**Autonomous floor scrubber-dryer for parking garages**

**Who and why**
- Garage operators clean coated decks, walkways and lift lobbies at night. They run the robots themselves and pay for every repair.
- The robot sweeps edges, scrubs and dries, then charges at its dock. Staff fill and empty it by hand.

**Targets**
- 1,000 machines a year.
- Carries 21 litres of clean water and takes it back dirty.
- Scrubs a path of at least 320 mm and sweeps at least 600 mm.
- Works for 3 hours on a charge and travels at 1 m/s.
- Scrubs on 8% ramps, and stays put there without power.
- Crosses sills of 10 mm.

**Size and mass**
- Passes a 750 mm door and turns round in a 1,200 mm aisle.
- At most 1,200 mm high, so that staff see over it.
- At most 70 kg dry.

**Safety**
- IEC 63327, with an emergency stop to ISO 13850.
- Sees people, parked cars and overhanging loads. Stops short of stairs.

**Care on site**
- Everything that wears on the floor comes off without tools.
- Dirty water runs into a bucket with a rim at 300 mm.
- One person can push a dead robot up the ramp.
- The battery is changed on site.

**Surroundings**
- 5 to 40 °C, with water, mild detergent, grit and road salt. Staff remove oil by hand first.

**Money and making**
- Sells below €25,000, so parts and assembly may cost €8,000.
- We build cleaning machines. Tooling may cost €450,000 in all, repaid over 3,000 machines.
- Fitters assemble at benches with hand tools.

## Design

**What a wet ramp asks of the wheels**

1. *Load case.* I budget 60 kg dry and 21 kg of water, and design for 85 kg, or 834 N. An 8% ramp takes 67 N, rolling at 2% takes 17 N, and a 45 N squeegee at a friction of 0.6 takes 27 N. That makes 111 N.

2. *Two driven wheels behind, one caster in front.* A single steered drive wheel in front would carry about a third of the weight. At a wet friction of 0.4 it grips with 280 × 0.4 = 112 N, which leaves no margin. Two wheels on a 360 mm track carry the rest and turn the robot on the spot.

3. *Motors in the hubs.* Each 160 mm wheel needs 111 × 0.08 / 2 = 4.4 N m, against 5 rated and 13 peak. A gearmotor would be smaller, but its gears drag when a dead robot is pushed, and they are one more repair. The motor comes as a bought stator and magnet ring, in a turned aluminium shell on two 6003 bearings.

4. *Axle.* A 1 kN shock acts 44 mm from the axle block: 44 N m. The hollow 15 mm seat has 265 mm³ left at its flat, so it sees 166 MPa, and stainless 303 yields at about 205. The outboard bearing takes 0.58 kN of its static 3.2.

5. *Holding.* Two spring-applied brakes of 8 N m give 200 N at the tyres against 67 N. Latching hand releases free the wheels for pushing. On the ramp the robot would then roll off if let go, so the releases must spring back unless held at the handle.

6. *Rocking back.* Peak torque pushes with 325 N. With the centre of mass at about 330 mm, that is 107 N m, which only weight 130 mm ahead of the axle would hold down. With the dirty tank full, it lies nearer. Rollers behind the axle, 14 mm off the floor, catch the robot.

**Forty-five litres in a robot that must turn in an aisle**

7. *Layers.* Battery and most electrics lie on the chassis, and both tanks stand on a shelf above. With the battery (166 mm wide) ahead of the tanks instead, the side brushes would sweep a 668 mm radius, and the aisle allows 600. In layers it is 521 mm.

8. *Tanks one behind the other.* Stacked tanks would hide the lower one's mouth. Here each has its own mouth under one lid. The high shelf also puts the drain port at 360 mm, above a bucket.

9. *Tank process.* Rotationally moulded HDPE, 4 mm thick, needs only cheap tools, and the tooling budget must also pay for the covers. Flutes and floor beads stiffen the recovery tank against 10 kPa of suction; how far its walls still draw in has to be worked out, and may call for deeper flutes. That suction pulls the lid down with 242 × 108 mm × 0.01 MPa = 261 N, so the lid needs no latch.

10. *Frame.* An 8 mm chassis and a 6 mm shelf and top plate, laser cut in 5052 aluminium, are thick enough to tap. They hold about 3 litres of metal, so steel of that thickness would add 15 kg and break the 70 kg limit. A load-bearing moulded body would need costlier tools.

**Scrub, then leave nothing wet**

11. *Discs.* Two 180 mm discs turn against each other, so their side forces cancel. One 366 mm disc would double the depth of the deck. The deck rests on the floor with about 70 N. Each disc needs about 35 N × 0.4 × 65 mm = 0.9 N m, and its motor gives 3.

12. *Lifts.* Deck and squeegee each hang on four 110 mm links with a 500 N self-locking actuator. They share tower, links and pins, which saves cost and spares. Slots at the actuators' eyes let both follow the floor. The deck weighs about 74 N. The squeegee's crank gives 500 × 32 / 110 = 145 N at its worst, raised end, against 45 N.

13. *Squeegee.* A fixed bar would leave water in bends. This one swings 25 degrees each way about a post at the centre of its arc, so it passes round the wheels. Small wheels limit the blades' bend to 3 mm. Thumb screws hold the blades. Usual ones, 9.5 mm high, would pass the tyres at about 1 mm; these have flat heads of 3.5 mm and pass at about 7.

14. *Edges.* Two side brushes in the bumper's ends sweep 660 mm. About 3 N at 80 mm asks 0.24 N m of 0.5. A screw in each hub would need a key, so the hubs clip onto the motors' shafts. They come off 14 mm down, and have 20 mm below them.

**Seeing cars, people and stairs**

15. A planar lidar in a slot at 272 to 320 mm sees 270 degrees, but misses a raised tailgate. A 3D lidar on an arch covers that. The arch's feet stand 268 mm apart, where a single mast would load one spot of the plastic head. Its section changes along the legs, so it is investment cast in A356.

16. Four depth cameras, sonars and two bumper switches cover what is near. Drop sensors look at the floor 395 mm ahead of the caster.

17. The stop button has two channels. One opens the motor contactor and the other disables the wheel driver. Either one closes the brakes.

**Making**
- Covers: injection moulded ABS, and PP for bumper and splash shroud. Walls are about 3 mm with draft; cross holes are drilled, which saves slides.
- Brackets, towers and yoke: bent 3 mm steel, laser cut or from flat bar, with the link pins' holes reamed in line.
- Links: laser-cut stainless steel with pressed polymer bushes.
- Hubs, axles and posts: turned. Axle blocks: milled.
- Blades and gaskets: cut on steel-rule dies.
- Bought: motors, brakes, actuators, battery, fan, pump, valve, sensors, computer and wheel driver.

**Assembly and service**
1. Fit caster, deck, yoke, squeegee bow and wheels under the chassis.
2. Hang the bumper; add uprights, electrics, battery and lower harness.
3. Add the waist covers, and the shelf with fan and planar lidar.
4. Fit the face, tanks, top plate and hood, then head, arch, lid and handle.
5. Fit squeegee bar and brushes last.

- Cables stay inside the covers or under the chassis. The trunk runs through a tunnel under the clean tank, and the top lidar's lead through a tube. Deck and squeegee leads have slack loops.
- Water leaves the clean tank through a strainer that lifts out from above. The suction hose hangs in a bow that the swing takes up.
- For the battery, pull the suction hose off its stub, remove the rear door and its spacers, unplug the pack, and undo four screws from below.

**Check against the brief**
- Water, 21 L: carrying it is just reached on the estimate, and only when filled to the brim; to be measured on a moulded tank. The clean tank's room is 356 × 170 × 354 mm = 21.4 L before flutes, tunnel and neck; the float shuts at about 21 L. Taking it back is missed: the litre that draining leaves lets only 20 L back in, so the recovery tank must hold a litre more below its float. Raising the float by the 16 mm which that takes would drown the inlet, whose lip lies about 7 mm above the level at which the float shuts. Where the tank can grow instead has to be worked out. At the pump's 0.6 L/min a filling lasts 35 minutes.
- Scrubbed path: 366 mm over the discs, but 6 mm between them is untouched unless the bristles splay. To be tested. Swept path: met, 660 mm.
- Run time: 1,331 Wh / 425 W = 3.1 h. Not shown: that is 4% to spare on estimated draws, for level decks and a new battery; much ramp work, cold or ageing takes it below 3 h. A bigger pack has no room between fan, upright and shelf, so the draw must fall. Aged to 80%, the pack lasts 3 hours at 1,331 × 0.8 / 3 = 355 W, so the fan must do with 110 W instead of 180. Drying at that, and run time on ramps, are to be tested.
- Speed: met for travel, 1.2 m/s at 145 rpm; scrubbing and near stairs it is held to 0.6 m/s.
- Ramp: torque and brakes suffice; wet grip is to be tested.
- Sill: 14 mm clearance, but missed from a standstill on wet tyres: to climb 10 mm, the drive wheels need a friction of 38.7 / 70 = 0.55, not 0.4. The small caster needs a push of 280 × 23.5 / 22.5 = 292 N, but wet tyres grip with 0.4 × 554 = 222 N. The controller must therefore take sills with a run-up: 0.6 m/s brings 15 J, and lifting caster and drive wheels takes 8.3 J. What the knocks cost has to be worked out, and the climb tested; the caster may need a bigger wheel.
- Door and aisle: met, 660 mm wide and a 1,042 mm turning circle. Height: met, 1,070 mm.
- Mass: 60 kg budgeted, 62.5 kg estimated. Met on the estimate, to be weighed.
- Stairs: peak torque stops 85 kg in about 195 mm, plus reaction time, if the tyres grip. Braking also shifts weight onto the caster. At a wet friction of 0.4 the tyres hold 0.4 × (554 − 164) = 156 N, so 61 J take 390 mm and leave no room to react. The controller therefore keeps it to 0.6 m/s while scrubbing and near stairs, where 15 J take about 100 mm; to be tested wet. Backing toward stairs is missed, as no drop sensor looks behind; one must go there.
- Standards and obstacle detection: to be tested. Emergency stop: missed in front, as the only stop button is at the rear. A second must go in front, in both channels. To be worked out: a place within easy reach that bears a palm's blow, and leads that put its contacts in series with the rear button's.
- Wear parts: missed in part. Discs pull off magnets and side brushes off their shafts. The squeegee bar hangs on two knobs, and its blades on thumb screws. But a worn tyre is bonded to its hub shell, and the caster and the squeegee's rollers are screwed on. To ask the buyer: may changing these need tools? Whether the side brushes' clips hold when bristles snag is to be tested, and whether the thumb screws stay tight without thread lock.
- Bucket: met, with the port at 360 mm over a 300 mm rim, though about a litre stays below the port.
- Pushing: missed, because a robot with latched releases rolls off when let go. To be worked out: releases that spring back, and their cables from both wheels to a grip on the folding handle. The push itself is about 84 N on the ramp with the tools lifted. If the robot dies while scrubbing, discs and squeegee drag with about 55 N more until they are taken off. To be tested. Battery change: met, with hand tools.
- Surroundings: to be tested. Tyres and blades are natural rubber, which oil swells; if the traces left by wiping do so, they must be polyurethane. In salt water bare aluminium corrodes against stainless steel, so chassis, axle blocks, deck plate, brush hubs and side motor plates need anodising.
- Cost: not costed. Parts and assembly have to be priced against €8,000, and tooling against €450,000. Plate frame, rotomoulded tanks and shared lifts serve it.
- Assembly: hand tools do, with a bench press for bearings, bushes and clinch nuts, if the tanks come with their outlet and bosses spin-welded in. Whether 1,000 a year can be built has to be worked out from assembly times.
- Charging: 52 Ah at 20 A takes 2.6 h plus the taper. The dock isn't drawn yet; it must reach over the squeegee.
- Weak spot: no bumper guards the rear. Reversing into a wall loads the squeegee's post, so the controller caps drive torque while backing at its rated value; braking keeps its peak. It could also hit people, so the controller keeps backing to 0.2 m/s, and the squeegee needs a contact edge that stops the drives. That edge is missed. Down a ramp the brakes then take 1.7 J / (200 − 67) N = 13 mm plus their delay, and the edge must yield by that much. How it and its lead follow the squeegee's swing and lift has to be worked out.
- Not in the model that follows: the front stop button, brake releases that spring back, the rear contact edge and drop sensor, the recovery tank's extra litre, the fan's lower draw, the anodising against salt and the dock. All hold up its release.

design.py (build123d, millimetres) builds the pieces and their assembly, and ends with product, the parts list, where each made piece names the folder of its shop programs. Its other words: bodies: what moves as one, the first standing still; joins: how the copies of a body hold; joints: a tree, each at 0 in the pose drawn; stops: copies that meet at the end of a range; loops: pins that close a linkage; rolls: how it runs on the floor; cables: drawn only; order: each copy with the way it comes from, and how far; show: about six seconds of the product at work; along: threaded on before the wire is fixed; carries: the load of its use; yearly: how many are made in a year; spec: the ratings, loads, sizes and flows of such a product; drives: what moves each axis; tools: tool points with their payload; harnesses: wires and cables with their ends, holds and runs, cut to length. Part 1 of 6:

FILE: design.py
"""Autonomous floor scrubber-dryer with a 3D lidar arch.

The front is toward -y; the origin lies on the floor under the middle of the drive axle.
Covers and frame plates share that origin; repeated and moving pieces have their own.
"""
from functools import cache
from math import asin, atan, copysign, cos, degrees, pi, radians, sin, sqrt, tan

from build123d import *


SIDES = (-1, 1)
UP, DOWN, FRONT, REAR, LEFT, RIGHT = (0, 0, 1), (0, 0, -1), (0, -1, 0), (0, 1, 0), (-1, 0, 0), (1, 0, 0)
BASE = (Align.CENTER, Align.CENTER, Align.MIN)


def pairs(*points):
    """Each point at -x and at +x."""
    return [(side * x, *rest) for x, *rest in points for side in SIDES]


def both(*half):
    """A whole outline, anticlockwise, from the corners (x, y, radius) of its +x half."""
    return [*half, *((-x, y, r) for x, y, r in reversed(half) if x)]


def oblong(x0, x1, y0, y1, r):
    return [(x1, y0, r), (x1, y1, r), (x0, y1, r), (x0, y0, r)]


def circle_of(radius, count, start=0, centre=(0, 0)):
    turns = [radians(start + 360 * k / count) for k in range(count)]
    return [(centre[0] + radius * cos(a), centre[1] + radius * sin(a)) for a in turns]


# ---------------------------------------------------------------- sizes: general
WALL, HOOD_WALL, TANK_WALL = 3, 3.5, 4
SHEET, BEND_R = 3, 3  # bent brackets
DRAFT = 1.5
INSIDE_R, HOOD_INSIDE_R = WALL / 2, 2  # inside corners of mouldings
EDGE_BREAK = 0.25  # on the cut edges of plates and strips that a hand meets
CLEAR = {3: 3.4, 4: 4.5, 5: 5.5, 6: 6.6, 8: 9, 10: 11}  # ISO 273, medium
PITCH = {3: 0.5, 4: 0.7, 5: 0.8, 6: 1, 8: 1.25, 10: 1.5}
CLINCH = {5: (6.4, 8.7, 2), 6: (8.7, 11, 4)}  # self-clinching nuts: hole, body, height
BOSS_D, PILOT_D, WELL_D = 8, 3.1, 9  # for 3.9 tapping screws

# ---------------------------------------------------------------- sizes: covers
# Outlines are corners (x, y, radius); rows are (z, outline).
BUMPER_Z, BUMPER_TOP, BUMPER_DRAFT, BUMPER_EDGE_R, BUMPER_END = 30, 150, 2.5, 11, -235
BUMPER = both((65, -421, 240), (165, -406, 6), (186, -418, 30), (276, -411, 54), (275, -297, 46), (208, -291, 8), (208, -200, 20))
BUMPER_MOUTH = both((64, -378, 10), (64, -335, 10), (98, -335, 4), (116, -353, 4), (134, -335, 4), (152, -335, 10), (152, BUMPER_END, 0), (230, BUMPER_END, 0), (230, -180, 0))
BUMPER_MOUNTS = pairs((82, -348), (170, -268))
SONAR_BAND_Z, SONAR_BAND_TOP, SONAR_Z = 151, 189, 171
SONAR_BAND = both((70, -408, 260), (204, -371, 24), (204, 0, 150), (177, 151, 28))
SONAR_BAND_MOUTH = both((160, -372, 10), (194, -360, 10), (194, -86, 5), (176, -74, 8), (176, -50, 8), (194, -38, 5), (194, 0, 150), (180, 80, 5), (160, 92, 8), (160, 141, 6))
SONAR_BAND_SCREWS = pairs((185, -62), (168, 104))
TYRE_ROOM = 5  # in the band's wheel arches
SONAR_PITCH, SONAR_D, SIDE_SONAR_Y, CORNER_SONAR_X = 30, 18, -305, 174
WAIST_Z, SLOT_Z, SLOT_TOP = 190, 272, 320
WAIST = [(WAIST_Z, both((70, -406, 260), (202, -369, 22), (202, 0, 150), (175, 149, 26))),
         (SLOT_Z, both((140, -374, 40), (200, -362, 18), (200, 0, 150), (173, 146, 24)))]
WAIST_SCREWS = pairs((140, -340), (178, -170), (173, 76))
WAIST_FRONT = oblong(-150, 150, -430, -248, 10)  # comes off for the motor board; its two seams run down from the guards
DOOR_X, DOOR_Y, DOOR_TOP, DOOR_FLARE, DOOR_SCREWS = (-148, 62), 144, 319, 5.5, [(x, z) for x in (-130, 4) for z in (195, 295)]
WEDGE = both((0, -252, 40), (240, -42, 0), (240, 200, 0))  # behind the planar lidar
WAIST_MOUTH = both((0, -242, 32), (189, -77, 12), (189, 0, 150), (178, 65, 4), (164, 69, 6), (164, 139, 16))
STRIP_Z, HOOD_Z, HOOD_TOP = 393, 405, 720
BAND = [(SLOT_Z + 0.5, both((150, -365, 60), (196, -359, 14), (196, 0, 150), (172, 146, 24))),
        (STRIP_Z, both((150, -368, 60), (206, -360, 14), (206, 0, 150), (178, 150, 26)))]
BAND_SCREWS = pairs((110, -335), (170, -290))
BAND_RECESS_X, BAND_RECESS_Y, BAND_RECESS_TOP = 196, (-319, -220), 345
STRIP_DEPTH = 8
POSTS, POST_D = pairs((181, -350)), 10
GUARD_T, GUARD_H, GUARD_X, GUARD_Y = 3, 40, 150, -325
SPEAKER_Y, SPEAKER_Z, SPEAKER_D = -46, 316, 44
FACE_Y, FACE_LEAN = -368, 4


def face_y(z):
    return FACE_Y + (z - HOOD_Z) * tan(radians(FACE_LEAN))


HOOD = [(HOOD_Z, both((156, FACE_Y, 40), (209, -359, 10), (210, -200, 400), (209, 0, 150), (179, 151, 26))),
        (664, both((148, face_y(664), 40), (182, -340, 10), (185, -200, 400), (184, 0, 150), (164, 145, 26))),
        (704, both((141, face_y(704), 8), (153, -340, 10), (179, -200, 100), (179, 0, 150), (160, 143, 26))),
        (HOOD_TOP, both((124, -335, 8), (136, -328, 10), (162, -198, 100), (162, 0, 150), (147, 134, 20)))]
# The face: u across, v up its slope from the hood's rim, w outward.
FACE = Plane((0, FACE_Y, HOOD_Z), RIGHT, (0, -cos(radians(FACE_LEAN)), sin(radians(FACE_LEAN))))
WINDOW, WINDOW_T, LENS_T = both((146, 1, 1), (137, 293, 18)), 3, 2
WINDOW_SCREWS, WINDOW_PADS = pairs((125, 278)), pairs((130, 24))
DOT_PITCH, DOT_D, GRID_COLUMNS, GRID_ROWS, GRID_V = 10, 7.8, 26, 18, 105
EYES = pairs((70, 100))
EYE_DOTS = [(u, v) for u in range(-35, 36, DOT_PITCH) for v in range(-40, 41, DOT_PITCH) if (abs(u), abs(v)) != (35, 40) and not (abs(u) == 5 and v in (0, 10))]
CAMERA_L, CAMERA_H, CAMERA_SCREWS = 90, 25, 45  # the depth camera's case and its two M3 holes
CAMERA_FACE = oblong(-CAMERA_L / 2, CAMERA_L / 2, -CAMERA_H / 2, CAMERA_H / 2, CAMERA_H / 2)
UPPER_CAMERA_V, LOWER_CAMERA_V, CAMERA_TILT = 275, 224, 25
POCKET = oblong(-52, 52, 179, 251, 9)
POCKET_FLOOR = Plane(Pos(0, LOWER_CAMERA_V, -7) * Rot(CAMERA_TILT, 0, 0) * Pos(0, 0, -CAMERA_H))
LOWER_CAMERA, CAMERA_HOLES = Plane(FACE.location * POCKET_FLOOR.location), pairs((CAMERA_SCREWS / 2, 0))
BEZEL_SCREWS = pairs((64, 215))
HEAD_SEAM, HEAD_TOP = 755, 826
HEAD_RIM = both((157, -362, 34), (157, -158, 24))
HEAD_BASE = [(HOOD_TOP, both((134, -333, 22), (136, -180, 16))), (HEAD_SEAM, HEAD_RIM)]
HEAD_CAP = [(HEAD_SEAM, HEAD_RIM), (773, both((155, -358, 33), (155, -159, 24))), (791, both((151, -349, 30), (151, -160, 24))),
            (809, both((145, -336, 26), (145, -161, 24))), (HEAD_TOP, both((137, -320, 20), (137, -162, 24)))]
SCREEN_TILT, SCREEN_L, SCREEN_W = 25, 165, 100
SCREEN = Plane((0, -226, 795), LEFT, (0, sin(radians(SCREEN_TILT)), cos(radians(SCREEN_TILT))))
HEAD_SCREWS, CAP_SCREWS = pairs((85, -290), (85, -205)), pairs((112, -255), (112, -198))
HEAD_HOLE = oblong(-60, 60, -312, -270, 12)
GATE_ROOM = 7  # the hood's hole is wider by this, and clears the gate of the head's base
ARCH_Y, ARCH_FOOT_Z, ARCH_TOP, SEAT_T, SEAT_D = -305, 803, 944, 8, 104
ARCH_LEG = [(134, -316, ARCH_FOOT_Z, 0, 21, 32), (133, -316, 830, 3, 19, 28), (128, -314, 866, 18, 16, 23), (110, -311, 902, 40, 15, 21),
            (81, -307, 927, 66, 17, 22), (44, ARCH_Y, 932, 90, 22, 26)]  # x, y, z, lean, thick, wide
ARCH_SCREWS = pairs((133, -323), (133, -309))
CUP_Z, CUP_D0, CUP_D, COLLAR_TOP = 897, 100, 118, 987
CUP_SCREWS = [(0, ARCH_Y + 32), (0, ARCH_Y - 4)]
LIDAR_Z, LIDAR_D, LIDAR_H, LIDAR_SCREWS = 970, 100, 100, circle_of(38, 4, 45)
STAY_Y, STAY_D, STAY_Z = -340, 16, 786
HANDLE_Y, HANDLE_Z, HANDLE_L, HANDLE_R, HANDLE_SWING = 105, 758, 255, 18, 120
HANDLE_IN, HANDLE_OUT, HANDLE_EDGE_R, PIVOT_D = 140, 172, 9, 10
PIVOT_BORE = PIVOT_D + 0.2
HANDLE_SCREWS = pairs((156, -36), (156, -150), (80, -239))
HOUSING_Y, WING_Y, POD_Y, HOUSING_BACK = 80, 148, 117, 174
SIDE_CAMERA_Y = POD_Y - 1 + CAMERA_H
HOUSING, WING = oblong(-131, 131, 726, 786, 8), oblong(-195, 195, 731, 776, 8)
POD, POD_X, POD_Z, POD_LEAN = oblong(-20, 20, -52, 52, 9), 199, 742, 5
HOUSING_SCREWS, TAB_SCREWS = pairs((152, 765), (152, 741)), pairs((85, 750))
STOP_BUTTON = Pos(-92, HOUSING_BACK, HOUSING[1][1]) * Rot(1, 0, 0) * Pos(0, -44, 0)
REAR_HOLE_Y, REAR_HOLE_D, TAB_X = 110, 24, 100
LID, LID_Z, LID_H, LID_PIVOT_Y, LID_PIVOT_Z = both((134.5, -154, 24), (134.5, 72, 4)), 724, 15, 64, 731
NECK, NECK_TOP, FILLER_Y = oblong(-121, 121, -58, 50, 28), 732, -126
FILLER, NECK_PLAY = oblong(-85, 85, FILLER_Y - 23, FILLER_Y + 23, 22), 3  # the play takes up the tanks' shrinkage
SUCTION_Z, DRAIN_X, DRAIN_Z, PORT_D = 655, 72, 360, 34
DOCK_X, DOCK_W, DOCK_H = 112, 60, 52
LID_ROD_D, LID_SIDE, GASKET_T = 5, 5, 6
CHEEK_X, HINGE_SCREWS, HANDLE_RESTS = 135, pairs((122, 92), (110, 122)), pairs((151, -80))
STOP_REACH, STOP_D, STOP_L, STOP_SPIGOT = 26, 12, 21, 8
HANDLE_MAGNET, HALL, HALL_L, HALL_GAP = (156, -62), (151, -62), 38, 3  # the gap is set on the switch's thread
HINGE_TUBE_D, HINGE_TUBE_L, SPRING_H = 14, 2 * CHEEK_X - 1, 3.3
HANDLE_STOP = (HANDLE_Y - STOP_REACH * cos(radians(HANDLE_SWING)) + (HANDLE_R + STOP_D / 2) * sin(radians(HANDLE_SWING)),
               HANDLE_Z + STOP_REACH * sin(radians(HANDLE_SWING)) + (HANDLE_R + STOP_D / 2) * cos(radians(HANDLE_SWING)))
LOCK_REACH, LOCK_D, LOCK_PLAY, LOCK_STROKE, LOCK_SCREWS = 50, 8, 0.3, 15, pairs((14, 0))  # the pin that locks the raised handle
LOCK_PIN = Vector(CHEEK_X, HANDLE_Y, HANDLE_Z) + Vector(0, -LOCK_REACH, -HANDLE_R - LOCK_PLAY - LOCK_D / 2).rotate(Axis.X, -HANDLE_SWING)
HANDLE_LOCK = Plane(LOCK_PIN, REAR, LEFT)

# ---------------------------------------------------------------- sizes: frame
CHASSIS_Z, CHASSIS_T, PLATE_T = 165, 8, 6
CHASSIS_TOP = CHASSIS_Z + CHASSIS_T
SHELF_Z = SLOT_TOP + WALL
SHELF_TOP = SHELF_Z + PLATE_T
ROOF_TOP = HOOD_TOP - HOOD_WALL
ROOF_Z = ROOF_TOP - PLATE_T
CHASSIS = both((191, -360, 8), (191, -339, 4), (180, -335, 4), (180, -275, 4), (193, -270, 4), (193, 0, 150), (169, 141, 20))
SHELF = both((150, -360, 40), (193, -356, 10), (193, 0, 150), (169, 141, 20))
ROOF = both((131, -325, 10), (159, -198, 100), (159, 0, 150), (144, 131, 18))
UPRIGHT_X, UPRIGHT_Y, UPRIGHT_W, UPRIGHT_FLANGE = 176, 15, 94, 28
UPRIGHT_FEET, UPRIGHT_HEADS = [(-19, -35), (-19, 35)], [(-19, -14), (-19, 14)]
PILLARS, PILLAR_D = pairs((130, 114)), 16
FACE_PLATE_W, FACE_PLATE_HALF = -26, 138
FACE_FEET, FACE_HEADS, FACE_HOLES = pairs((118, -318)), pairs((112, -300)), pairs((108, -6))
LONG_SPACER, BOARD_SPACER = 90, 10

# ---------------------------------------------------------------- sizes: wheels
WHEEL_D, WHEEL_W, TRACK, HUB_D, COVER_D = 160, 45, 360, 136, 135
MAGNET_D, STATOR_D, STATOR_TEETH, AXLE_D, STATOR_SEAT = 120, 105, 27, 17, 20
BEARING_D, BEARING_W, SEAL_D, SEAL_W = 35, 10, 30, 7  # 6003 bearing, DIN 3760 seal
HUB_FLOOR, HUB_RIM, COVER_FACE, COVER_END = 10, -17.5, -15.5, -33  # along the axle from the wheel's middle
HUB_SCREWS, BEARING_SEAT = circle_of(64, 6), BEARING_D - 0.02  # N7
SPIGOT_END, O_RING_CORD, O_RING_ROOT, O_RING_GROOVE = -12.5, 1.5, 117.7, (-16.2, -14.2)
ENCODER_D, ENCODER_SEAT, STATOR_STOP, COLLAR_D = 56, COVER_FACE - 1, -6, 22.5
BLOCK_X, BLOCK_T, BLOCK_W, BLOCK_SCREWS = 123, 26, 60, [(0, -18), (0, 18)]
HEEL_Y, HEEL_D, HEEL_GAP = 70, 35, 14  # anti-tip rollers; they clear a 12 mm sill and the foot of a 12 degree ramp
HEEL_Z = HEEL_GAP + (HEEL_D - WHEEL_D) / 2
AXLE_END, AXLE_SEAT, AXLE_FLAT, FLAT_L, LEAD_BORE = BLOCK_X - BLOCK_T / 2 - TRACK / 2, 15, 6, 20, 8
BLOCK_FACE = AXLE_END + BLOCK_T
# Two spring-applied brakes of 8 N m give 200 N at the tyres: they hold the filled machine on 13 degrees.
BRAKE_D, BRAKE_HOLES, DRIVE_FLATS, DRIVE_FLAT_L = 94, circle_of(30, 6), 40, 7.5
BRAKE_SCREWS = BRAKE_HOLES[:3]
CASTER_Y, CASTER_H, CASTER_D, CASTER_TRAIL = -335, 88, 65, 22
CASTER_HAT, CASTER_SCREWS = (60, CASTER_H, CHASSIS_Z, -358, -278), pairs((49, -348), (49, -290))
WHEEL_LEAD_HOLES = [(-122, -126), (88, -74)]
BRAKE_TIES = {"left": Plane((-BLOCK_X, -54, CHASSIS_Z), FRONT, DOWN), "right": Plane((104, -43, CHASSIS_Z), LEFT, DOWN)}  # the right one is inboard of the exhaust hose

# ---------------------------------------------------------------- sizes: lifts
LINK_L, LINK_W, LINK_T, LIFT = 110, 18, 4, 35
LINK_SLOPE = degrees(asin(LIFT / LINK_L))
LINK_RUN = LINK_L * cos(radians(LINK_SLOPE))
FORK_HALF, PIN_D, BUSH_D, LINK_PLAY = 30, 8, 10, 0.15
LINK_X = FORK_HALF + LINK_PLAY + 1
PIN_HALF = LINK_X + LINK_T + LINK_PLAY
TOWER_Z, TOWER_PIN = 56, 17
STAGGER = Vector(0, -20, 30)  # from a lower pin to the upper one
TOWER_SCREWS = pairs((13, -22), (13, 13))
HORN = Vector(0, 14, -46)
EYE_W, ROD_D = 20, 14
FLOAT, DECK_DROP, SQUEEGEE_DROP = 12, 12, 4  # the slot at each actuator's eye, and the strokes past the floor that let the weight follow it

# ---------------------------------------------------------------- sizes: brushes
DECK_Y, DISC_X, DISC_D, DECK_R = -185, 93, 180, 100
DECK_Z = TOWER_Z - PLATE_T
DISCS, NOZZLES = pairs((DISC_X, 0)), pairs((54, -50))
MOTOR_SCREWS, SHROUD_SCREWS = circle_of(32, 4, 45), pairs((DISC_X, -91), (DISC_X + 91, 0), (DISC_X, 91))
SHROUD_Z, BRUSH_TOP, DOGS, MAGNETS = 14, 32, circle_of(26, 3), circle_of(26, 3, 60)
DECK_PIN = Vector(0, DECK_Y, TOWER_Z + TOWER_PIN)
DECK_PIVOT = DECK_PIN + Vector(0, -LINK_RUN, LIFT)
GANTRY_PIN, GANTRY_HAT, GANTRY_SCREWS = Vector(0, DECK_Y, 246), (51, 272, CHASSIS_TOP, DECK_Y - 22.5, DECK_Y + 22.5), pairs((43, -14), (43, 14))
SIDE_BRUSHES, SIDE_BRUSH_R, TUFTS = pairs((225, -350)), 105, 12
POD_BOSS_Z, SIDE_SPACERS, SIDE_MOTOR_SCREWS = 137, pairs((22, -26), (22, 26)), pairs((14, 0))
SIDE_PLATE_TOP, SIDE_MOTOR_H = POD_BOSS_Z - LONG_SPACER, 68

# ---------------------------------------------------------------- sizes: squeegee, about its swing axis
SWING_Y, SWING, POST_SEAT, SLEEVE_D, SLEEVE_L = -85, 25, 16, 26, 28
BAR_R, BAR_FRONT_R, BAR_FRONT_Y, BAR_ANGLE, BAR_FRONT_ANGLE = 304, 312, -50, 68, 59.5
BAR_Z, BAR_T, BOW_T, BLADE_T, CLAMP_T = 32, 20, 4, 3, 1.5
BAR_TOP = BAR_Z + BAR_T
BLADE_SCREWS, FRONT_BLADE_SCREWS = (-0.92, -0.56, -0.18, 0.18, 0.56, 0.92), (-0.87, -0.48, -0.15, 0.15, 0.48, 0.87)  # shares of the half angle
BLADE_NOTCHES, NOTCH_W, NOTCH_H = (-0.7, -0.5, -0.3, -0.1, 0.1, 0.3, 0.5, 0.7), 6, 8
KNOB_R, KNOB_ANGLE, STUB_Y, STUB_D, STUB_L = 292, 57, 283, 32, 45
KNOBS = pairs((KNOB_R * sin(radians(KNOB_ANGLE)), KNOB_R * cos(radians(KNOB_ANGLE))))
ROLLERS, ROLLER_D, ROLLER_SCREWS = pairs((170, 290)), 35, pairs((15, 0))
ROLLER_Z = ROLLER_D / 2 + 3  # the blades bend by 3 before the rollers carry
YOKE_TOP, YOKE_Z, BUFFER_D, BUFFER_H = 160, 90, 16, 20
SLEEVE_TOP = CHASSIS_Z - 1.15
BAR_PIN = Vector(0, 150, TOWER_Z + TOWER_PIN)
BAR_PIVOT = BAR_PIN + Vector(0, -LINK_RUN, LIFT)
YOKE_PIN = Vector(0, -82, 104)
BOW_FRONT_R = BAR_FRONT_R - BLADE_T - CLAMP_T  # flush with the clamp strip, so that it swings past the tyres
TONGUE_HALF, TONGUE_Y = 26, BAR_PIN.Y - SWING_Y - 32  # the bow's tongue swings past the anti-tip rollers
SWING_STOP_D, SWING_STOP_H, SWING_STOP_KEY = 16, 20, 5
SWING_STOPS = pairs(tuple(Vector(FORK_HALF + SWING_STOP_D / 2, 50).rotate(Axis.Z, -SWING) + Vector(0, SWING_Y))[:2])

# ---------------------------------------------------------------- sizes: water and air
TANK_TOP, TANK_EDGE_R, TUNNEL_END, LIP = 691, 8, -180, 6
FAN, FAN_D, FAN_SCREWS, PIPE_D, PIPE_TOP = (84, 8), 108, circle_of(44, 3, 60), 40, 685
FAN_GASKET_T, FAN_SPACER_D, TANK_STOPS = 4, 8, pairs((148, -277))
EXHAUST_TURN, EXHAUST_Z, EXHAUST_D, EXHAUST_END, EXHAUST_FOOT, ELBOW_R = -57, -28, 32, 68, 130, 24
FAN_OUTLET = Plane((0, 0, EXHAUST_Z), UP, Vector(1, 0).rotate(Axis.Z, EXHAUST_TURN))
EXHAUST_HOLE = circle_of(EXHAUST_END + ELBOW_R, 1, EXHAUST_TURN, FAN)
PORT_THREAD, PIPE_THREAD, G_PITCH, BOSS_FLANGE, PIPE_FLANGE = 33.2, 47.8, 2.309, 46, 58  # G1 and G1 1/2 to ISO 228
# Beads (x, front, back) stiffen the recovery tank's floor against the vacuum, so that the standpipe stays on the fan's gasket
BEADS, BEAD_W, BEAD_H, BEAD_LEAN, BEAD_R = pairs((26, -52, 114), (142, -58, 64)), 32, 20, 20, 6
GUIDE_Z, GUIDE_SCREWS, SUCTION_HOSE_D = 430, pairs((30, 0)), 38
HOSE_BOW = 65  # away from the drain; the squeegee's full swing takes up this slack
OUTLET, OUTLET_D, TRUNK_HOLE = (62, -122), 20, (0, -218)
TANK_PADS = pairs((130, -180), (146, 10))
TANK_BACK, LEVEL_SENSORS, LEVEL_D = 134, [(-45, -215), (-143, -45)], 16
VALVE_SCREWS = pairs((21, 8))
COCK, COCK_SCREWS = (176, -116), [(0, -18), (0, 18)]
PUMP, PUMP_SCREWS = (162, -225), [(0, -36), (0, 36)]

# ---------------------------------------------------------------- sizes: electrics
BATTERY, BATTERY_H = (-146, 20, -112, 132), 143  # eight 52 Ah cells of 148 x 28 x 118 in a row, under their BMS
BATTERY_SCREWS = [(-134, -78), (-72, -30), (-134, 105), (-60, 105)]  # from below
DRIVER, DRIVER_SCREWS = (-155, -190), [(0, -62), (0, 62)]
CHARGE_GUARD, CHARGE_GUARD_SCREWS = (35, 98), [(0, -33), (0, 33)]
FUSE, FUSE_SCREWS = (60, 88), [(0, -33), (0, 33)]
CONTACTOR, CONTACTOR_SCREWS = (112, 84), pairs((30, 0))
DOCK_Y, DOCK_SCREWS = 126, pairs((20, 0))
# The drop sensors look down through the lidar slot at the floor 395 ahead of the caster; at the 0.6 m/s kept near stairs, wet tyres stop in about 100.
DROP_SENSORS, DROP_TILT, DROP_H, DROP_SCREWS, DROP_LEAD = pairs((136, -318)), 40, 8, [(0, -6), (0, 5)], [(0, 16)]
# Each bumper switch bears on a slanted edge, so that it feels a push from the front or from its side.
BUMPER_SWITCHES, BUMPER_SWITCH_SCREWS = [Plane((side * 125, -344, CHASSIS_Z), (-side, 1, 0), DOWN) for side in SIDES], [(30, -12), (30, 12)]
CABLE_HOLES, YOKE_LEAD_HOLE, HOSE_HOLES = pairs((143, -305)), (-38, -130), pairs((54, -232))
LOW_LIDAR_Y, LOW_LIDAR_D, LOW_LIDAR_SCREWS = -285, 60, pairs((22, 0))
LOW_LIDAR_LEAD, BUSHING_D, MOUNT_H, BOARD_T = (0, LOW_LIDAR_Y - 14), 22, 4, 1.6
MOTOR_BOARD, MOTOR_BOARD_SIZE, MOTOR_BOARD_HOLES = (0, -305), (250, 100), [(x, y) for x in (-119, -30, 30, 119) for y in (-44, 44)]
POWER_BOARD_V, POWER_BOARD_SIZE, POWER_BOARD_HOLES = -6, (160, 70), pairs((74, -29), (74, 29))
EYE_BOARD, EYE_SCREWS, EYE_GAP, EYE_COLUMNS, EYE_ROWS = oblong(-51, 51, -78, 68, 3), pairs((40, -46), (40, 44)), 6, 10, 13
COMPUTER_V, COMPUTER_SIZE, COMPUTER_SCREWS = 96, (150, 96, 38), pairs((82, -36), (82, 36))


def sensing(signal):
    return "GND", "+5V", signal


def actuating(name):
    return f"{name}_A", f"{name}_B", "GND", "+3V3", f"{name}_POT"


# Sockets J1, J2 ... of the boards: plug, place of pin 1 (u, v, turn), nets. Sockets of one series and pin count on the same board have one pin-out.
BUS = ("GND", "+24V", "CANH", "CANL")
MOTOR_SOCKETS = {
    "main": ("XT60", (116, 29, -90), ("GND", "VM")), "fan": ("XT30", (86, 43, 0), ("FAN", "VF")), "wheel power": ("XT30", (-108, 43, 0), ("GND", "VW")),
    "left disc": ("VH", (-74, 43, 0), ("DISC_L", "VL")), "right disc": ("VH", (62, 43, 0), ("DISC_R", "VR")),
    "battery": ("VH", (39, 43, 0), BUS), "trunk": ("VH", (-20, 43, 0), (*BUS, "STOP", "ENABLE")), "wheel bus": ("XH", (-93, 43, 0), ("GND", "CANH", "CANL", "ENABLE")),
    "squeegee lift": ("XH", (-52, 43, 0), actuating("BAR")), "deck lift": ("XH", (7, 43, 0), actuating("DECK")),
    "contactor": ("XA", (118, 11, -90), ("COIL", "STOP")), "valve": ("XH", (118, 1, -90), ("VALVE", "VA")), "pump": ("XH", (118, -9, -90), ("PUMP", "VA")),
    "sounder": ("PH top", (-118, 14, 90), ("SOUNDER", "VIN")),
    "left side brush": ("XH", (-118, -21.5, 90), ("SIDE_L", "VA")), "right side brush": ("XH", (118, -19, -90), ("SIDE_R", "VA")),
    "left bumper": ("EH", (-118, -32, 90), ("GND", "BUMP_L")), "right bumper": ("EH", (118, -29.5, -90), ("GND", "BUMP_R")),
    "left sonar": ("XH", (-99, -43, 180), sensing("SONAR_L")), "right sonar": ("XH", (104, -43, 180), sensing("SONAR_R")),
    "left corner": ("XH", (-83, -43, 180), sensing("CORNER_L")), "right corner": ("XH", (88, -43, 180), sensing("CORNER_R")),
    "front sonar": ("XH", (2.5, -43, 180), sensing("SONAR_F"))}
POWER_SOCKETS = {
    "trunk": ("VH", (10, -28, 180), (*BUS, "STOP", "ENABLE")), "computer": ("VH", (-73, 6, 90), ("GND", "PC", "CANH", "CANL")),
    "right eye": ("PH top", (-73, -7, 90), ("GND", "+5V_EYES", "EYE_R")), "left eye": ("PH top", (73, 0, -90), ("GND", "+5V_EYES", "EYE_L")), "strip": ("XH", (-73, -17, 90), ("STRIP", "+12V")),
    "stop": ("XH", (73, 18, -90), ("STOP", "VIN", "ENABLE", "VIN")), "head sonar": ("XH", (56, 28, 0), sensing("SONAR_H")), "clean level": ("XH", (43, 28, 0), sensing("CLEAN")),
    "recovery level": ("XH", (30, 28, 0), sensing("DIRTY")), "handle": ("XH", (-60, 28, 0), sensing("HANDLE")),
    "left drop": ("XH", (73, -14, -90), sensing("DROP_L")), "right drop": ("XH", (-48, -28, 180), sensing("DROP_R"))}
EYE_SOCKETS = {"supply": ("PH", (0, -71.5, 0), ("GND", "+5V_EYES", "EYE"))}


# ---------------------------------------------------------------- modelling helpers
def inset(corners, by):
    """The outline moved inward; its corner radii follow."""
    moved = []
    for a, (x, y, r), b in zip(corners[-1:] + corners[:-1], corners, corners[1:] + corners[:1]):
        p, q = Vector(x - a[0], y - a[1]).normalized(), Vector(b[0] - x, b[1] - y).normalized()
        shift = Vector(-p.Y - q.Y, p.X + q.X) * (by / (1 + p.dot(q)))
        moved.append((x + shift.X, y + shift.Y, r and max(r - by if p.cross(q).Z > 0 else r + by, 0.5)))
    return moved


def outline(corners, z=0, plane=Plane.XY):
    """A sketch of straight sides and round corners, z above the plane."""
    ends = []
    for a, (x, y, r), b in zip(corners[-1:] + corners[:-1], corners, corners[1:] + corners[:1]):
        at, p, q = Vector(x, y, z), Vector(x - a[0], y - a[1]).normalized(), Vector(b[0] - x, b[1] - y).normalized()
        half = radians(p.get_angle(q)) / 2
        points = (at - p * r * tan(half), at + (q - p).normalized() * r * (1 / cos(half) - 1), at + q * r * tan(half)) if r else (at,)
        ends.append([plane.from_local_coords(point) for point in points])
    edges = []
    for here, there in zip(ends, ends[1:] + ends[:1]):
        if len(here) > 1:
            edges.append(Edge.make_three_point_arc(*here))
        if (there[0] - here[-1]).length > 1e-5:
            edges.append(Edge.make_line(here[-1], there[0]))
    return Face(Wire(edges))


def lofted(rows, plane=Plane.XY, smooth=False):
    with BuildPart() as body:
        loft([outline(corners, z, plane) for z, corners in rows], ruled=not smooth)
    return body.part


def drafted(corners, z0, z1, draft=DRAFT, edge=0, plane=Plane.XY):
    """A body that narrows from z0 to z1, where its edge is rounded."""
    with BuildPart() as body:
        loft([outline(corners, z0, plane), outline(inset(corners, abs(z1 - z0) * tan(radians(draft))), z1, plane)], ruled=True)
        if edge:
            fillet(body.faces().sort_by(Axis(plane.origin, plane.z_dir))[-(z1 > z0)].edges(), edge)
    return body.part


def hollow(corners, z0, z1, draft=DRAFT, edge=0, plane=Plane.XY, wall=WALL):
    """The room in a drafted body, open at z0."""
    way = 1 if z1 > z0 else -1
    return drafted(inset(corners, wall - tan(radians(draft))), z0 - way, z1 - way * wall, draft, max(edge - wall, 0), plane)


def room_rows(rows, wall):
    """Rows of the room in a lofted shell that is open at its first row and closed at its last."""
    way = 1 if rows[-1][0] > rows[0][0] else -1
    faces = [outline(corners, z) for z, corners in rows]
    leans = [atan(2 * (a.area - b.area) / (a.outer_wire().length + b.outer_wire().length) / abs(b.center().Z - a.center().Z)) for a, b in zip(faces, faces[1:])]
    room = [(rows[0][0] - way, inset(rows[0][1], wall / cos(leans[0]) - tan(leans[0])))]
    for (z, corners), below, above in zip(rows[1:], leans, leans[1:] + [pi / 2]):
        mitre = wall / cos((above - below) / 2)
        room.append((z - way * mitre * sin((above + below) / 2), inset(corners, mitre * cos((above + below) / 2))))
    return room


def inside_corners(part):
    """The edges where two faces meet in a sharp hollow corner."""
    first, corners = {}, ShapeList()
    for face in part.faces():
        for edge in face.edges():
            normal = face.normal_at(edge @ 0.5)
            if edge in first and first[edge].cross(normal).dot(edge % 0.5) > sin(radians(15)):
                corners.append(edge)
            first[edge] = normal
    return corners


def stand(at, way=UP):
    """A place whose z points along way."""
    return Plane(at, z_dir=way).location if abs(Vector(way).X) > 1e-6 else Plane(at, RIGHT, way).location


def at_z(points, z, way=UP, plane=Plane.XY):
    """Places at the points of a plane, z above it."""
    return [plane.location * stand((x, y, z), way) for x, y in points]


def pegs(places, d, length, mode=Mode.ADD):
    with Locations(*places):
        Cylinder(d / 2, length, align=BASE, mode=mode)


def holes(places, d, depth):
    pegs(places, d, depth, Mode.SUBTRACT)


def countersinks(places, size, depth):
    """Clearance holes for ISO 10642 screws."""
    holes(places, CLEAR[size], depth)
    with Locations(*places):
        Cone(1.12 * size, size / 2, 0.62 * size, align=BASE, mode=Mode.SUBTRACT)


def bosses(places, d, length, draft=1, mode=Mode.ADD):
    """Drafted bosses, from their tips back to the wall."""
    with Locations(*places):
        Cone(d / 2, d / 2 + length * tan(radians(draft)), length, align=BASE, mode=mode)


def pilots(places, depth, d=PILOT_D):
    """Cored holes for tapping screws."""
    bosses(places, d + 0.15, depth, -0.55, Mode.SUBTRACT)


def tapped(places, size, length):
    """Blind threads, with the tap drill's run-out."""
    holes(places, size, length)
    holes(places, size - PITCH[size], length + 3 * PITCH[size])


def block(x0, x1, y0, y1, z0, z1, r=0, mode=Mode.ADD):
    extrude(outline(oblong(x0, x1, y0, y1, r), z0), z1 - z0, dir=UP, mode=mode)


def turned(*profile, mode=Mode.ADD):
    """A solid of revolution about z from points (radius, z) or (radius, z, corner radius)."""
    revolve(outline([(*point, 0)[:3] for point in profile], plane=Plane.XZ), Axis.Z, mode=mode)


def folded(line, plane, start, end, t=SHEET):
    """Sheet bent along a line of points (u, v), with the metal on its left, from start to end along the plane's normal."""
    near, far = [], []
    for k, (u, v) in enumerate(line):
        ways = [(Vector(*b) - Vector(*a)).normalized() for a, b in zip(line, line[1:])][max(k - 1, 0):k + 1]
        p, q = ways[0], ways[-1]
        shift = Vector(-p.Y - q.Y, p.X + q.X) * (t / (1 + p.dot(q)))
        radii = (0, 0) if len(ways) == 1 else (BEND_R + t, BEND_R) if p.cross(q).Z > 0 else (BEND_R, BEND_R + t)
        near.append((u, v, radii[0]))
        far.append((u + shift.X, v + shift.Y, radii[1]))
    extrude(outline(near + far[::-1], start, plane), end - start, dir=plane.z_dir)


def on_wall(rows, side, z, x=None, y=None):
    """The place on a flat side of a two-row body, at height z and at x or y; its z points outward."""
    (z0, low), (z1, high) = rows
    a, b, c = Vector(*low[side][:2], z0), Vector(*low[side + 1][:2], z0), Vector(*high[side][:2], z1)
    start, along = a + (c - a) * ((z - z0) / (z1 - z0)), (b - a).normalized()
    reach = (y - start.Y) / along.Y if x is None else (x - start.X) / along.X
    return Plane(start + along * reach, along, along.cross(c - a)).location


SONAR_ROWS = [(SONAR_BAND_Z, SONAR_BAND), (SONAR_BAND_TOP, inset(SONAR_BAND, (SONAR_BAND_TOP - SONAR_BAND_Z) * tan(radians(DRAFT))))]
BAND_SONARS = [on_wall(SONAR_ROWS, -1, SONAR_Z, x=0), on_wall(SONAR_ROWS, -3, SONAR_Z, y=SIDE_SONAR_Y), on_wall(SONAR_ROWS, 1, SONAR_Z, y=SIDE_SONAR_Y)]
CORNER_SONARS = [on_wall(SONAR_ROWS, -2, SONAR_Z, x=-CORNER_SONAR_X), on_wall(SONAR_ROWS, 0, SONAR_Z, x=CORNER_SONAR_X)]
HEAD_SONAR = on_wall(HEAD_BASE, -1, 739, x=0)
SPEAKER = on_wall(BAND, -3, SPEAKER_Z, y=SPEAKER_Y)
MAIN_SWITCH, HOSE_GUIDE = on_wall(WAIST, 3, 248, x=DOCK_X), on_wall(HOOD[:2], 4, GUIDE_Z, x=0)
BACKWARD = Plane((0, 0, 0), RIGHT, FRONT)  # u is x, v is z, and w is -y
PODS = [Plane(BACKWARD.location * Pos(side * POD_X, POD_Z) * Rot(0, 0, side * POD_LEAN)) for side in SIDES]


def sonar_holes(places):
    holes([place * Pos(side * SONAR_PITCH / 2, 0, -8) for place in places for side in SIDES], SONAR_D + 0.5, 10)


# ---------------------------------------------------------------- covers
@cache
def bumper_body():
    return drafted(BUMPER, BUMPER_Z, BUMPER_TOP, BUMPER_DRAFT, BUMPER_EDGE_R)


def make_bumper():
    """Front bumper, with a pod for a side brush drive at each end."""
    seats = at_z([(x + u, y + v) for x, y in SIDE_BRUSHES for u, v in SIDE_SPACERS], POD_BOSS_Z)
    with BuildPart() as bumper:
        add(bumper_body())
        add(hollow(BUMPER, BUMPER_Z, BUMPER_TOP, BUMPER_DRAFT, BUMPER_EDGE_R), mode=Mode.SUBTRACT)
        add(drafted(BUMPER_MOUTH, BUMPER_TOP + 1, BUMPER_Z - 1, -DRAFT), mode=Mode.SUBTRACT)
        bosses(seats, 10, BUMPER_TOP - 1 - POD_BOSS_Z)
        for x, y in SIDE_BRUSHES:  # ribs from boss to boss
            (u0, v0), (u1, v1) = min(SIDE_SPACERS), max(SIDE_SPACERS)
            for rib in (*((u - 0.8, u + 0.8, v0, v1) for u in (u0, u1)), *((u0, u1, v - 0.8, v + 0.8) for v in (v0, v1))):
                add(drafted(oblong(*rib, 0), POD_BOSS_Z + 1, BUMPER_TOP - 1, -1, plane=Plane((x, y, 0))))
        bosses(seats, 5.06, BUMPER_TOP - WALL - POD_BOSS_Z, -0.55, Mode.SUBTRACT)
        holes(at_z(BUMPER_MOUNTS, BUMPER_TOP, DOWN), 5.5, WALL)
    return bumper.part


def door_way(z0, z1):
    """The battery's way out at the back; it widens from z0."""
    return drafted(oblong(*DOOR_X, DOOR_Y - 8, DOOR_Y + 26, 0), z0, z1, -degrees(atan(DOOR_FLARE / abs(SLOT_Z - z0))))


@cache
def sonar_band_body():
    with BuildPart() as body:
        add(drafted(SONAR_BAND, SONAR_BAND_Z, SONAR_BAND_TOP, edge=4))
        add(door_way(CHASSIS_TOP - 1, SLOT_Z + 1), mode=Mode.SUBTRACT)
    return body.part


def wheel_arches():
    """The tyres' room under the band."""
    with BuildPart() as room:
        with BuildSketch(Plane.YZ), Locations((0, WHEEL_D / 2)):
            Circle(WHEEL_D / 2 + TYRE_ROOM)
        extrude(amount=TRACK / 2 + WHEEL_W, both=True)
    return room.part


def make_sonar_band(drilled=True):
    """Glossy ring round the chassis."""
    feet = at_z(SONAR_BAND_SCREWS, CHASSIS_TOP)
    with BuildPart() as band:
        add(sonar_band_body())
        add(hollow(SONAR_BAND, SONAR_BAND_Z, SONAR_BAND_TOP, edge=4), mode=Mode.SUBTRACT)
        add(drafted(SONAR_BAND_MOUTH, SONAR_BAND_TOP - 4, SONAR_BAND_TOP + 1, 3), mode=Mode.SUBTRACT)
        add(wheel_arches(), mode=Mode.SUBTRACT)
        bosses(feet, 11, SONAR_BAND_TOP - 1 - CHASSIS_TOP)
        bosses(feet, 6.8, SONAR_BAND_TOP - CHASSIS_TOP, -0.6, Mode.SUBTRACT)
        if drilled:
            sonar_holes(BAND_SONARS)
            holes([place * Pos(0, 0, -6) for place in CORNER_SONARS], SONAR_D + 0.5, 8)
    return band.part


@cache
def waist_body():
    with BuildPart() as body:
        add(lofted(WAIST))
        add(door_way(CHASSIS_TOP - 1, SLOT_Z + 1), mode=Mode.SUBTRACT)
    return body.part


@cache
def waist_shell():
    """Its top is the floor of the lidar slot."""
    feet = at_z(WAIST_SCREWS, CHASSIS_TOP + LONG_SPACER)
    dock = [(DOCK_X + u, z, r) for u, z, r in both((DOCK_W / 2 + 4, WAIST_Z - 1, 0), (DOCK_W / 2 + 1, CHASSIS_TOP + DOCK_H + 1, 3))]
    with BuildPart() as cover:
        add(waist_body())
        add(lofted(room_rows(WAIST, WALL)), mode=Mode.SUBTRACT)
        bosses(feet, 10, SLOT_Z - 1 - CHASSIS_TOP - LONG_SPACER)
        fillet(inside_corners(cover.part), INSIDE_R)
        add(drafted(WAIST_MOUTH, SLOT_Z - 4, SLOT_Z + 1, 3), mode=Mode.SUBTRACT)
        extrude(outline(dock, -142, BACKWARD), 12, dir=REAR, mode=Mode.SUBTRACT)
        bosses(feet, 5, 12, -0.6, Mode.SUBTRACT)
        holes(at_z(POSTS, SLOT_Z, DOWN), POST_D + 1, WALL + 1)
    return cover.part


def waist_share(whole, front):
    with BuildPart() as part:
        add(whole)
        add(drafted(inset(WAIST_FRONT, 0.4 * front), WAIST_Z - 1, SLOT_Z + 1, 1), mode=Mode.INTERSECT if front else Mode.SUBTRACT)
    return part.part


def make_waist_cover(drilled=True):
    with BuildPart() as cover:
        add(waist_share(waist_shell(), False))
        if drilled:
            holes([MAIN_SWITCH * Pos(0, 0, -5)], 22.5, 7)  # IEC 60947-5-1, 22 mm
    return cover.part


def make_waist_front():
    return waist_share(waist_shell(), True)


def make_battery_door():
    """Behind it lie the battery, its plugs and the main fuse."""
    a, b, c, d = oblong(*DOOR_X, CHASSIS_TOP - 1, DOOR_TOP, 4)
    corners = [a, (DOOR_X[1] + DOOR_FLARE, SLOT_Z, 20), b, c, (DOOR_X[0] - DOOR_FLARE, SLOT_Z, 20), d]
    with BuildPart() as door:
        extrude(outline(inset(corners, 1), -DOOR_Y, BACKWARD), SHEET, dir=REAR)
        holes(at_z(DOOR_SCREWS, -DOOR_Y, DOWN, BACKWARD), 5, SHEET)
    return door.part


def lidar_slot(grown=0):
    """The planar lidar's 270 degrees of view."""
    with BuildPart() as slot:
        block(-230, 230, -400, 0, SLOT_Z - 5, SLOT_TOP + grown)
        add(drafted(inset(WEDGE, grown), SLOT_TOP + 5, SLOT_Z - 6, 2), mode=Mode.SUBTRACT)
    return slot.part


def band_recesses(grown=0):
    """One in each side, behind the upper guard."""
    return [drafted(inset(oblong(*sorted((side * BAND_RECESS_X, side * 230)), *BAND_RECESS_Y, 2), -grown), SLOT_TOP - 1, BAND_RECESS_TOP + grown) for side in SIDES]


@cache
def band_body():
    with BuildPart() as body:
        add(lofted(BAND))
        add(lidar_slot(), mode=Mode.SUBTRACT)
        fillet(inside_corners(body.part), INSIDE_R)
        add(band_recesses(), mode=Mode.SUBTRACT)
        add(door_way(DOOR_TOP, SLOT_Z - 1), mode=Mode.SUBTRACT)
    return body.part


def make_band(drilled=True):
    """Tray under the light strip; its wedge reaches down to the waist."""
    with BuildPart() as room:
        add(lofted([(z + past, inset(corners, WALL)) for (z, corners), past in zip(BAND, SIDES)]))
        add(lidar_slot(WALL), mode=Mode.SUBTRACT)
        add(band_recesses(WALL), mode=Mode.SUBTRACT)
    with BuildPart() as band:
        add(band_body())
        add(room.part, mode=Mode.SUBTRACT)
        fillet(inside_corners(band.part).filter_by(lambda edge: edge.center().Y < 0 and abs(edge.center().Z - BAND_RECESS_TOP) > 1), INSIDE_R)
        holes(at_z(POSTS, SLOT_TOP), POST_D + 1, WALL)
        holes(at_z(BAND_SCREWS + TANK_STOPS, SLOT_TOP), 5.5, WALL)
        holes(at_z(around(DROP_SENSORS, DROP_SCREWS), SLOT_TOP), 4, WALL)
        holes(at_z(around(DROP_SENSORS, DROP_LEAD), SLOT_TOP), 7, WALL)
        holes(at_z([(0, LOW_LIDAR_Y)], SLOT_TOP), LOW_LIDAR_D + 2, WALL)
        if drilled:
            holes([SPEAKER * Pos(0, 0, -6)], SPEAKER_D + 1, 8)
            holes([stand((DRAIN_X, 140, DRAIN_Z), REAR)], PORT_D + 2, 15)
    return band.part


def grown_cover(upper, grown):
    """The cover beside the lidar slot, grown outward."""
    z0, z1 = (SLOT_TOP - grown, SLOT_TOP + GUARD_H) if upper else (SLOT_Z - GUARD_H, SLOT_Z + grown)
    (low_z, low), (high_z, high) = BAND if upper else WAIST
    return lofted([(z, inset([tuple(p + (q - p) * (z - low_z) / (high_z - low_z) for p, q in zip(a, b)) for a, b in zip(low, high)], -grown)) for z in (z0, z1)])


@cache
def guard_body(upper, side):
    lip, rim = (SLOT_TOP - GUARD_T - 1, SLOT_TOP + GUARD_H + 1) if upper else (SLOT_Z + GUARD_T + 1, SLOT_Z - GUARD_H - 1)
    with BuildPart() as body:
        add(grown_cover(upper, GUARD_T))
        add(drafted(oblong(*sorted((side * GUARD_X, side * 260)), -440, GUARD_Y, 14), lip, rim, 8 if upper else 14), mode=Mode.INTERSECT)
    return body.part


def corner_guard(upper, side):
    """Rubber cap on a corner of the lidar slot; the post passes through its lip."""
    with BuildPart() as guard:
        add(guard_body(upper, side))
        add(grown_cover(upper, 0.03), mode=Mode.SUBTRACT)
        holes(at_z(POSTS, SLOT_Z), POST_D - 0.3, SLOT_TOP - SLOT_Z)
    return guard.part


def make_upper_guard_left():
    return corner_guard(True, -1)


def make_upper_guard_right():
    return corner_guard(True, 1)


def make_lower_guard_left():
    return corner_guard(False, -1)


def make_lower_guard_right():
    return corner_guard(False, 1)


@cache
def hood_body():
    return lofted(HOOD)


def make_hood(drilled=True):
    """The upper body, open for the face and the tanks' necks."""
    opening = [(u, v if v > 10 else -5, r if v > 10 else 0) for u, v, r in inset(WINDOW, -0.8)]
    with BuildPart() as hood:
        add(hood_body())
        add(lofted(room_rows(HOOD, HOOD_WALL)), mode=Mode.SUBTRACT)
        fillet(inside_corners(hood.part).filter_by(lambda edge: edge.center().Z > HOOD[-2][0] - HOOD_WALL), HOOD_INSIDE_R)
        extrude(outline(opening, 2, FACE), 10, dir=-FACE.z_dir, mode=Mode.SUBTRACT)
        for mouth in (inset(NECK, -NECK_PLAY - 1), inset(FILLER, -NECK_PLAY - 1), inset(HEAD_HOLE, -GATE_ROOM)):
            add(drafted(mouth, HOOD_TOP - 5, HOOD_TOP + 1, 3), mode=Mode.SUBTRACT)
        bosses(at_z([(0, REAR_HOLE_Y)], HOOD_TOP + 1, DOWN), REAR_HOLE_D, 6, 3, Mode.SUBTRACT)
        bosses(at_z(HEAD_SCREWS + HINGE_SCREWS + HANDLE_RESTS, HOOD_TOP + 1, DOWN), 7, 6, 1, Mode.SUBTRACT)
        bosses(at_z([HALL], HOOD_TOP + 1, DOWN), 10, 6, 1, Mode.SUBTRACT)
        if drilled:
            holes([stand((0, 135, SUCTION_Z), REAR)], PORT_D + 2, 15)
            holes([HOSE_GUIDE * Pos(u, v, -5) * Rot(0, 0, 90) for u, v in GUIDE_SCREWS], CLEAR[4], 7)
    return hood.part


def make_face_window():
    """Smoked pane with the dot grid engraved. The cells of the resting eyes have light pipes, and the others shine through the pane"""
    dots = [Wire.make_circle(DOT_D / 2, Plane((x + u, y + v, 0))) for x, y in EYES for u, v in EYE_DOTS]
    screws = [Wire.make_circle(2, Plane((u, v, 0))) for u, v in WINDOW_SCREWS]
    cameras = [outline(POCKET).outer_wire(), outline(inset(CAMERA_FACE, -0.5), plane=Plane((0, UPPER_CAMERA_V, 0))).outer_wire()]
    with BuildPart() as window:
        extrude(Face(outline(WINDOW).outer_wire(), dots + screws + cameras), WINDOW_T, dir=UP)
    return window.part


@cache
def eye_lens_body():
    with BuildPart() as body:
        add(drafted(oblong(-46, 46, -51, 51, 6), -LENS_T, 0, 1))
        bosses(at_z(EYE_DOTS, WINDOW_T, DOWN), DOT_D - 0.7, WINDOW_T, 3)
    return body.part


def make_eye_lens():
    """The light pipes of one eye; the eye board is screwed to its back."""
    tips = at_z(EYE_SCREWS, -LENS_T - EYE_GAP)
    with BuildPart() as lens:
        add(eye_lens_body())
        bosses(at_z(EYE_DOTS, WINDOW_T - LENS_T, DOWN), 3.6, WINDOW_T, 3, Mode.SUBTRACT)
        bosses(tips, 6, EYE_GAP)
        pilots(tips, EYE_GAP - 0.7, 1.65)
    return lens.part


def pocket_body(grown):
    """The lower camera's pocket: a drafted well whose floor is tilted down."""
    mouth = -WINDOW_T
    with BuildPart() as body:
        add(drafted(inset(POCKET, -grown), mouth + (not grown), -60))
        split(bisect_by=POCKET_FLOOR.offset(-grown), keep=Keep.TOP)
        split(bisect_by=Plane((0, POCKET[0][1], mouth - 4), RIGHT, (0, sin(radians(36)), cos(radians(36)))).offset(-grown), keep=Keep.TOP)
    return body.part


@cache
def bezel_body():
    mouth, feet = -WINDOW_T, at_z(BEZEL_SCREWS, FACE_PLATE_W)
    with BuildPart() as body:
        add(pocket_body(2.5))
        block(-72, 72, POCKET[0][1] - 6, POCKET[1][1] + 6, mouth - 2.5, mouth, 8)
        bosses(feet, BOSS_D, mouth - 1 - FACE_PLATE_W)
        fillet(inside_corners(body.part), INSIDE_R)
        pilots(feet, mouth - 2.5 - FACE_PLATE_W)
    return body.part


def make_camera_bezel(drilled=True):
    with BuildPart() as bezel:
        add(bezel_body())
        add(pocket_body(0), mode=Mode.SUBTRACT)
        fillet(inside_corners(bezel.part).filter_by(lambda edge: abs(edge.center().X) < POCKET[0][0]), INSIDE_R)
        if drilled:
            holes(at_z(CAMERA_HOLES, 1, DOWN, POCKET_FLOOR), CLEAR[3], 5)
            holes(at_z([(0, 0)], 1, DOWN, POCKET_FLOOR), 16, 5)
    return bezel.part


@cache
def head_base_body():
    with BuildPart() as body:
        add(lofted(HEAD_BASE))
        bosses(at_z(CAP_SCREWS, HEAD_SEAM - 12, DOWN), 5.5, HEAD_SEAM - HOOD_TOP, 0.6, Mode.SUBTRACT)
    return body.part

def make_head_base(drilled=True):
    tips = at_z(CAP_SCREWS, HEAD_SEAM, DOWN)
    with BuildPart() as room:
        add(lofted(room_rows(HEAD_BASE[::-1], WALL)))
        bosses(tips, 10, HEAD_SEAM - HOOD_TOP, 0.6, Mode.SUBTRACT)
    with BuildPart() as base:
        add(head_base_body())
        add(room.part, mode=Mode.SUBTRACT)
        fillet(inside_corners(base.part).group_by(Axis.Z, tol_digits=2)[0], INSIDE_R)
        pilots(tips, 12)
        add(drafted(HEAD_HOLE, HOOD_TOP + 4, HOOD_TOP - 1, 3), mode=Mode.SUBTRACT)
        holes(at_z(HEAD_SCREWS, HOOD_TOP), CLEAR[5], WALL)
        if drilled:
            sonar_holes([HEAD_SONAR])
    return base.part


def head_cap_form(wall):
    """The cap's outside (wall 0) or its room, with the screen's slope and a ledge for each foot of the arch."""
    x, y, _, _, thick, wide = ARCH_LEG[0]
    with BuildPart() as form:
        add(lofted(room_rows(HEAD_CAP, wall) if wall else HEAD_CAP, smooth=True))
        split(bisect_by=SCREEN.offset(-wall), keep=Keep.BOTTOM)
        for side in SIDES:
            ledge = oblong(*sorted((side * (x - thick / 2 - 1), side * 200)), -400, y + wide / 2 + 0.5, 7)
            add(drafted(inset(ledge, -wall), ARCH_FOOT_Z - wall, HEAD_TOP + 1, -DRAFT), mode=Mode.SUBTRACT)
        bosses(at_z([(0, STAY_Y)], STAY_Z - wall), STAY_D + 0.2 + 2 * wall, 45, 0.6, Mode.SUBTRACT)
        bosses(at_z(CAP_SCREWS, HEAD_SEAM + WALL - 1.5 * wall), WELL_D + 1.6 * wall, 70, 1, Mode.SUBTRACT)
    return form.part


@cache
def head_cap_body():
    return head_cap_form(0)


def make_head_cap():
    half = (SCREEN_W / 2 - 5) * cos(radians(SCREEN_TILT))
    with BuildPart() as cap:
        add(head_cap_body())
        seats = inside_corners(cap.part)  # of the arch, the stay and the screws
        add(head_cap_form(WALL), mode=Mode.SUBTRACT)
        fillet([edge for edge in inside_corners(cap.part) if all((edge.center() - seat.center()).length > 0.1 for seat in seats)], INSIDE_R)
        add(drafted(oblong(4 - SCREEN_L / 2, SCREEN_L / 2 - 4, SCREEN.origin.Y - half - 1, SCREEN.origin.Y + half + 1, 5), HEAD_SEAM, HEAD_TOP), mode=Mode.SUBTRACT)
        holes(at_z(CAP_SCREWS, HEAD_SEAM), CLEAR[4], WALL)
        holes(at_z(ARCH_SCREWS, ARCH_FOOT_Z, DOWN), CLEAR[4], WALL)
        holes(at_z([(0, STAY_Y)], STAY_Z, DOWN), STAY_D - 3, WALL)
    return cap.part
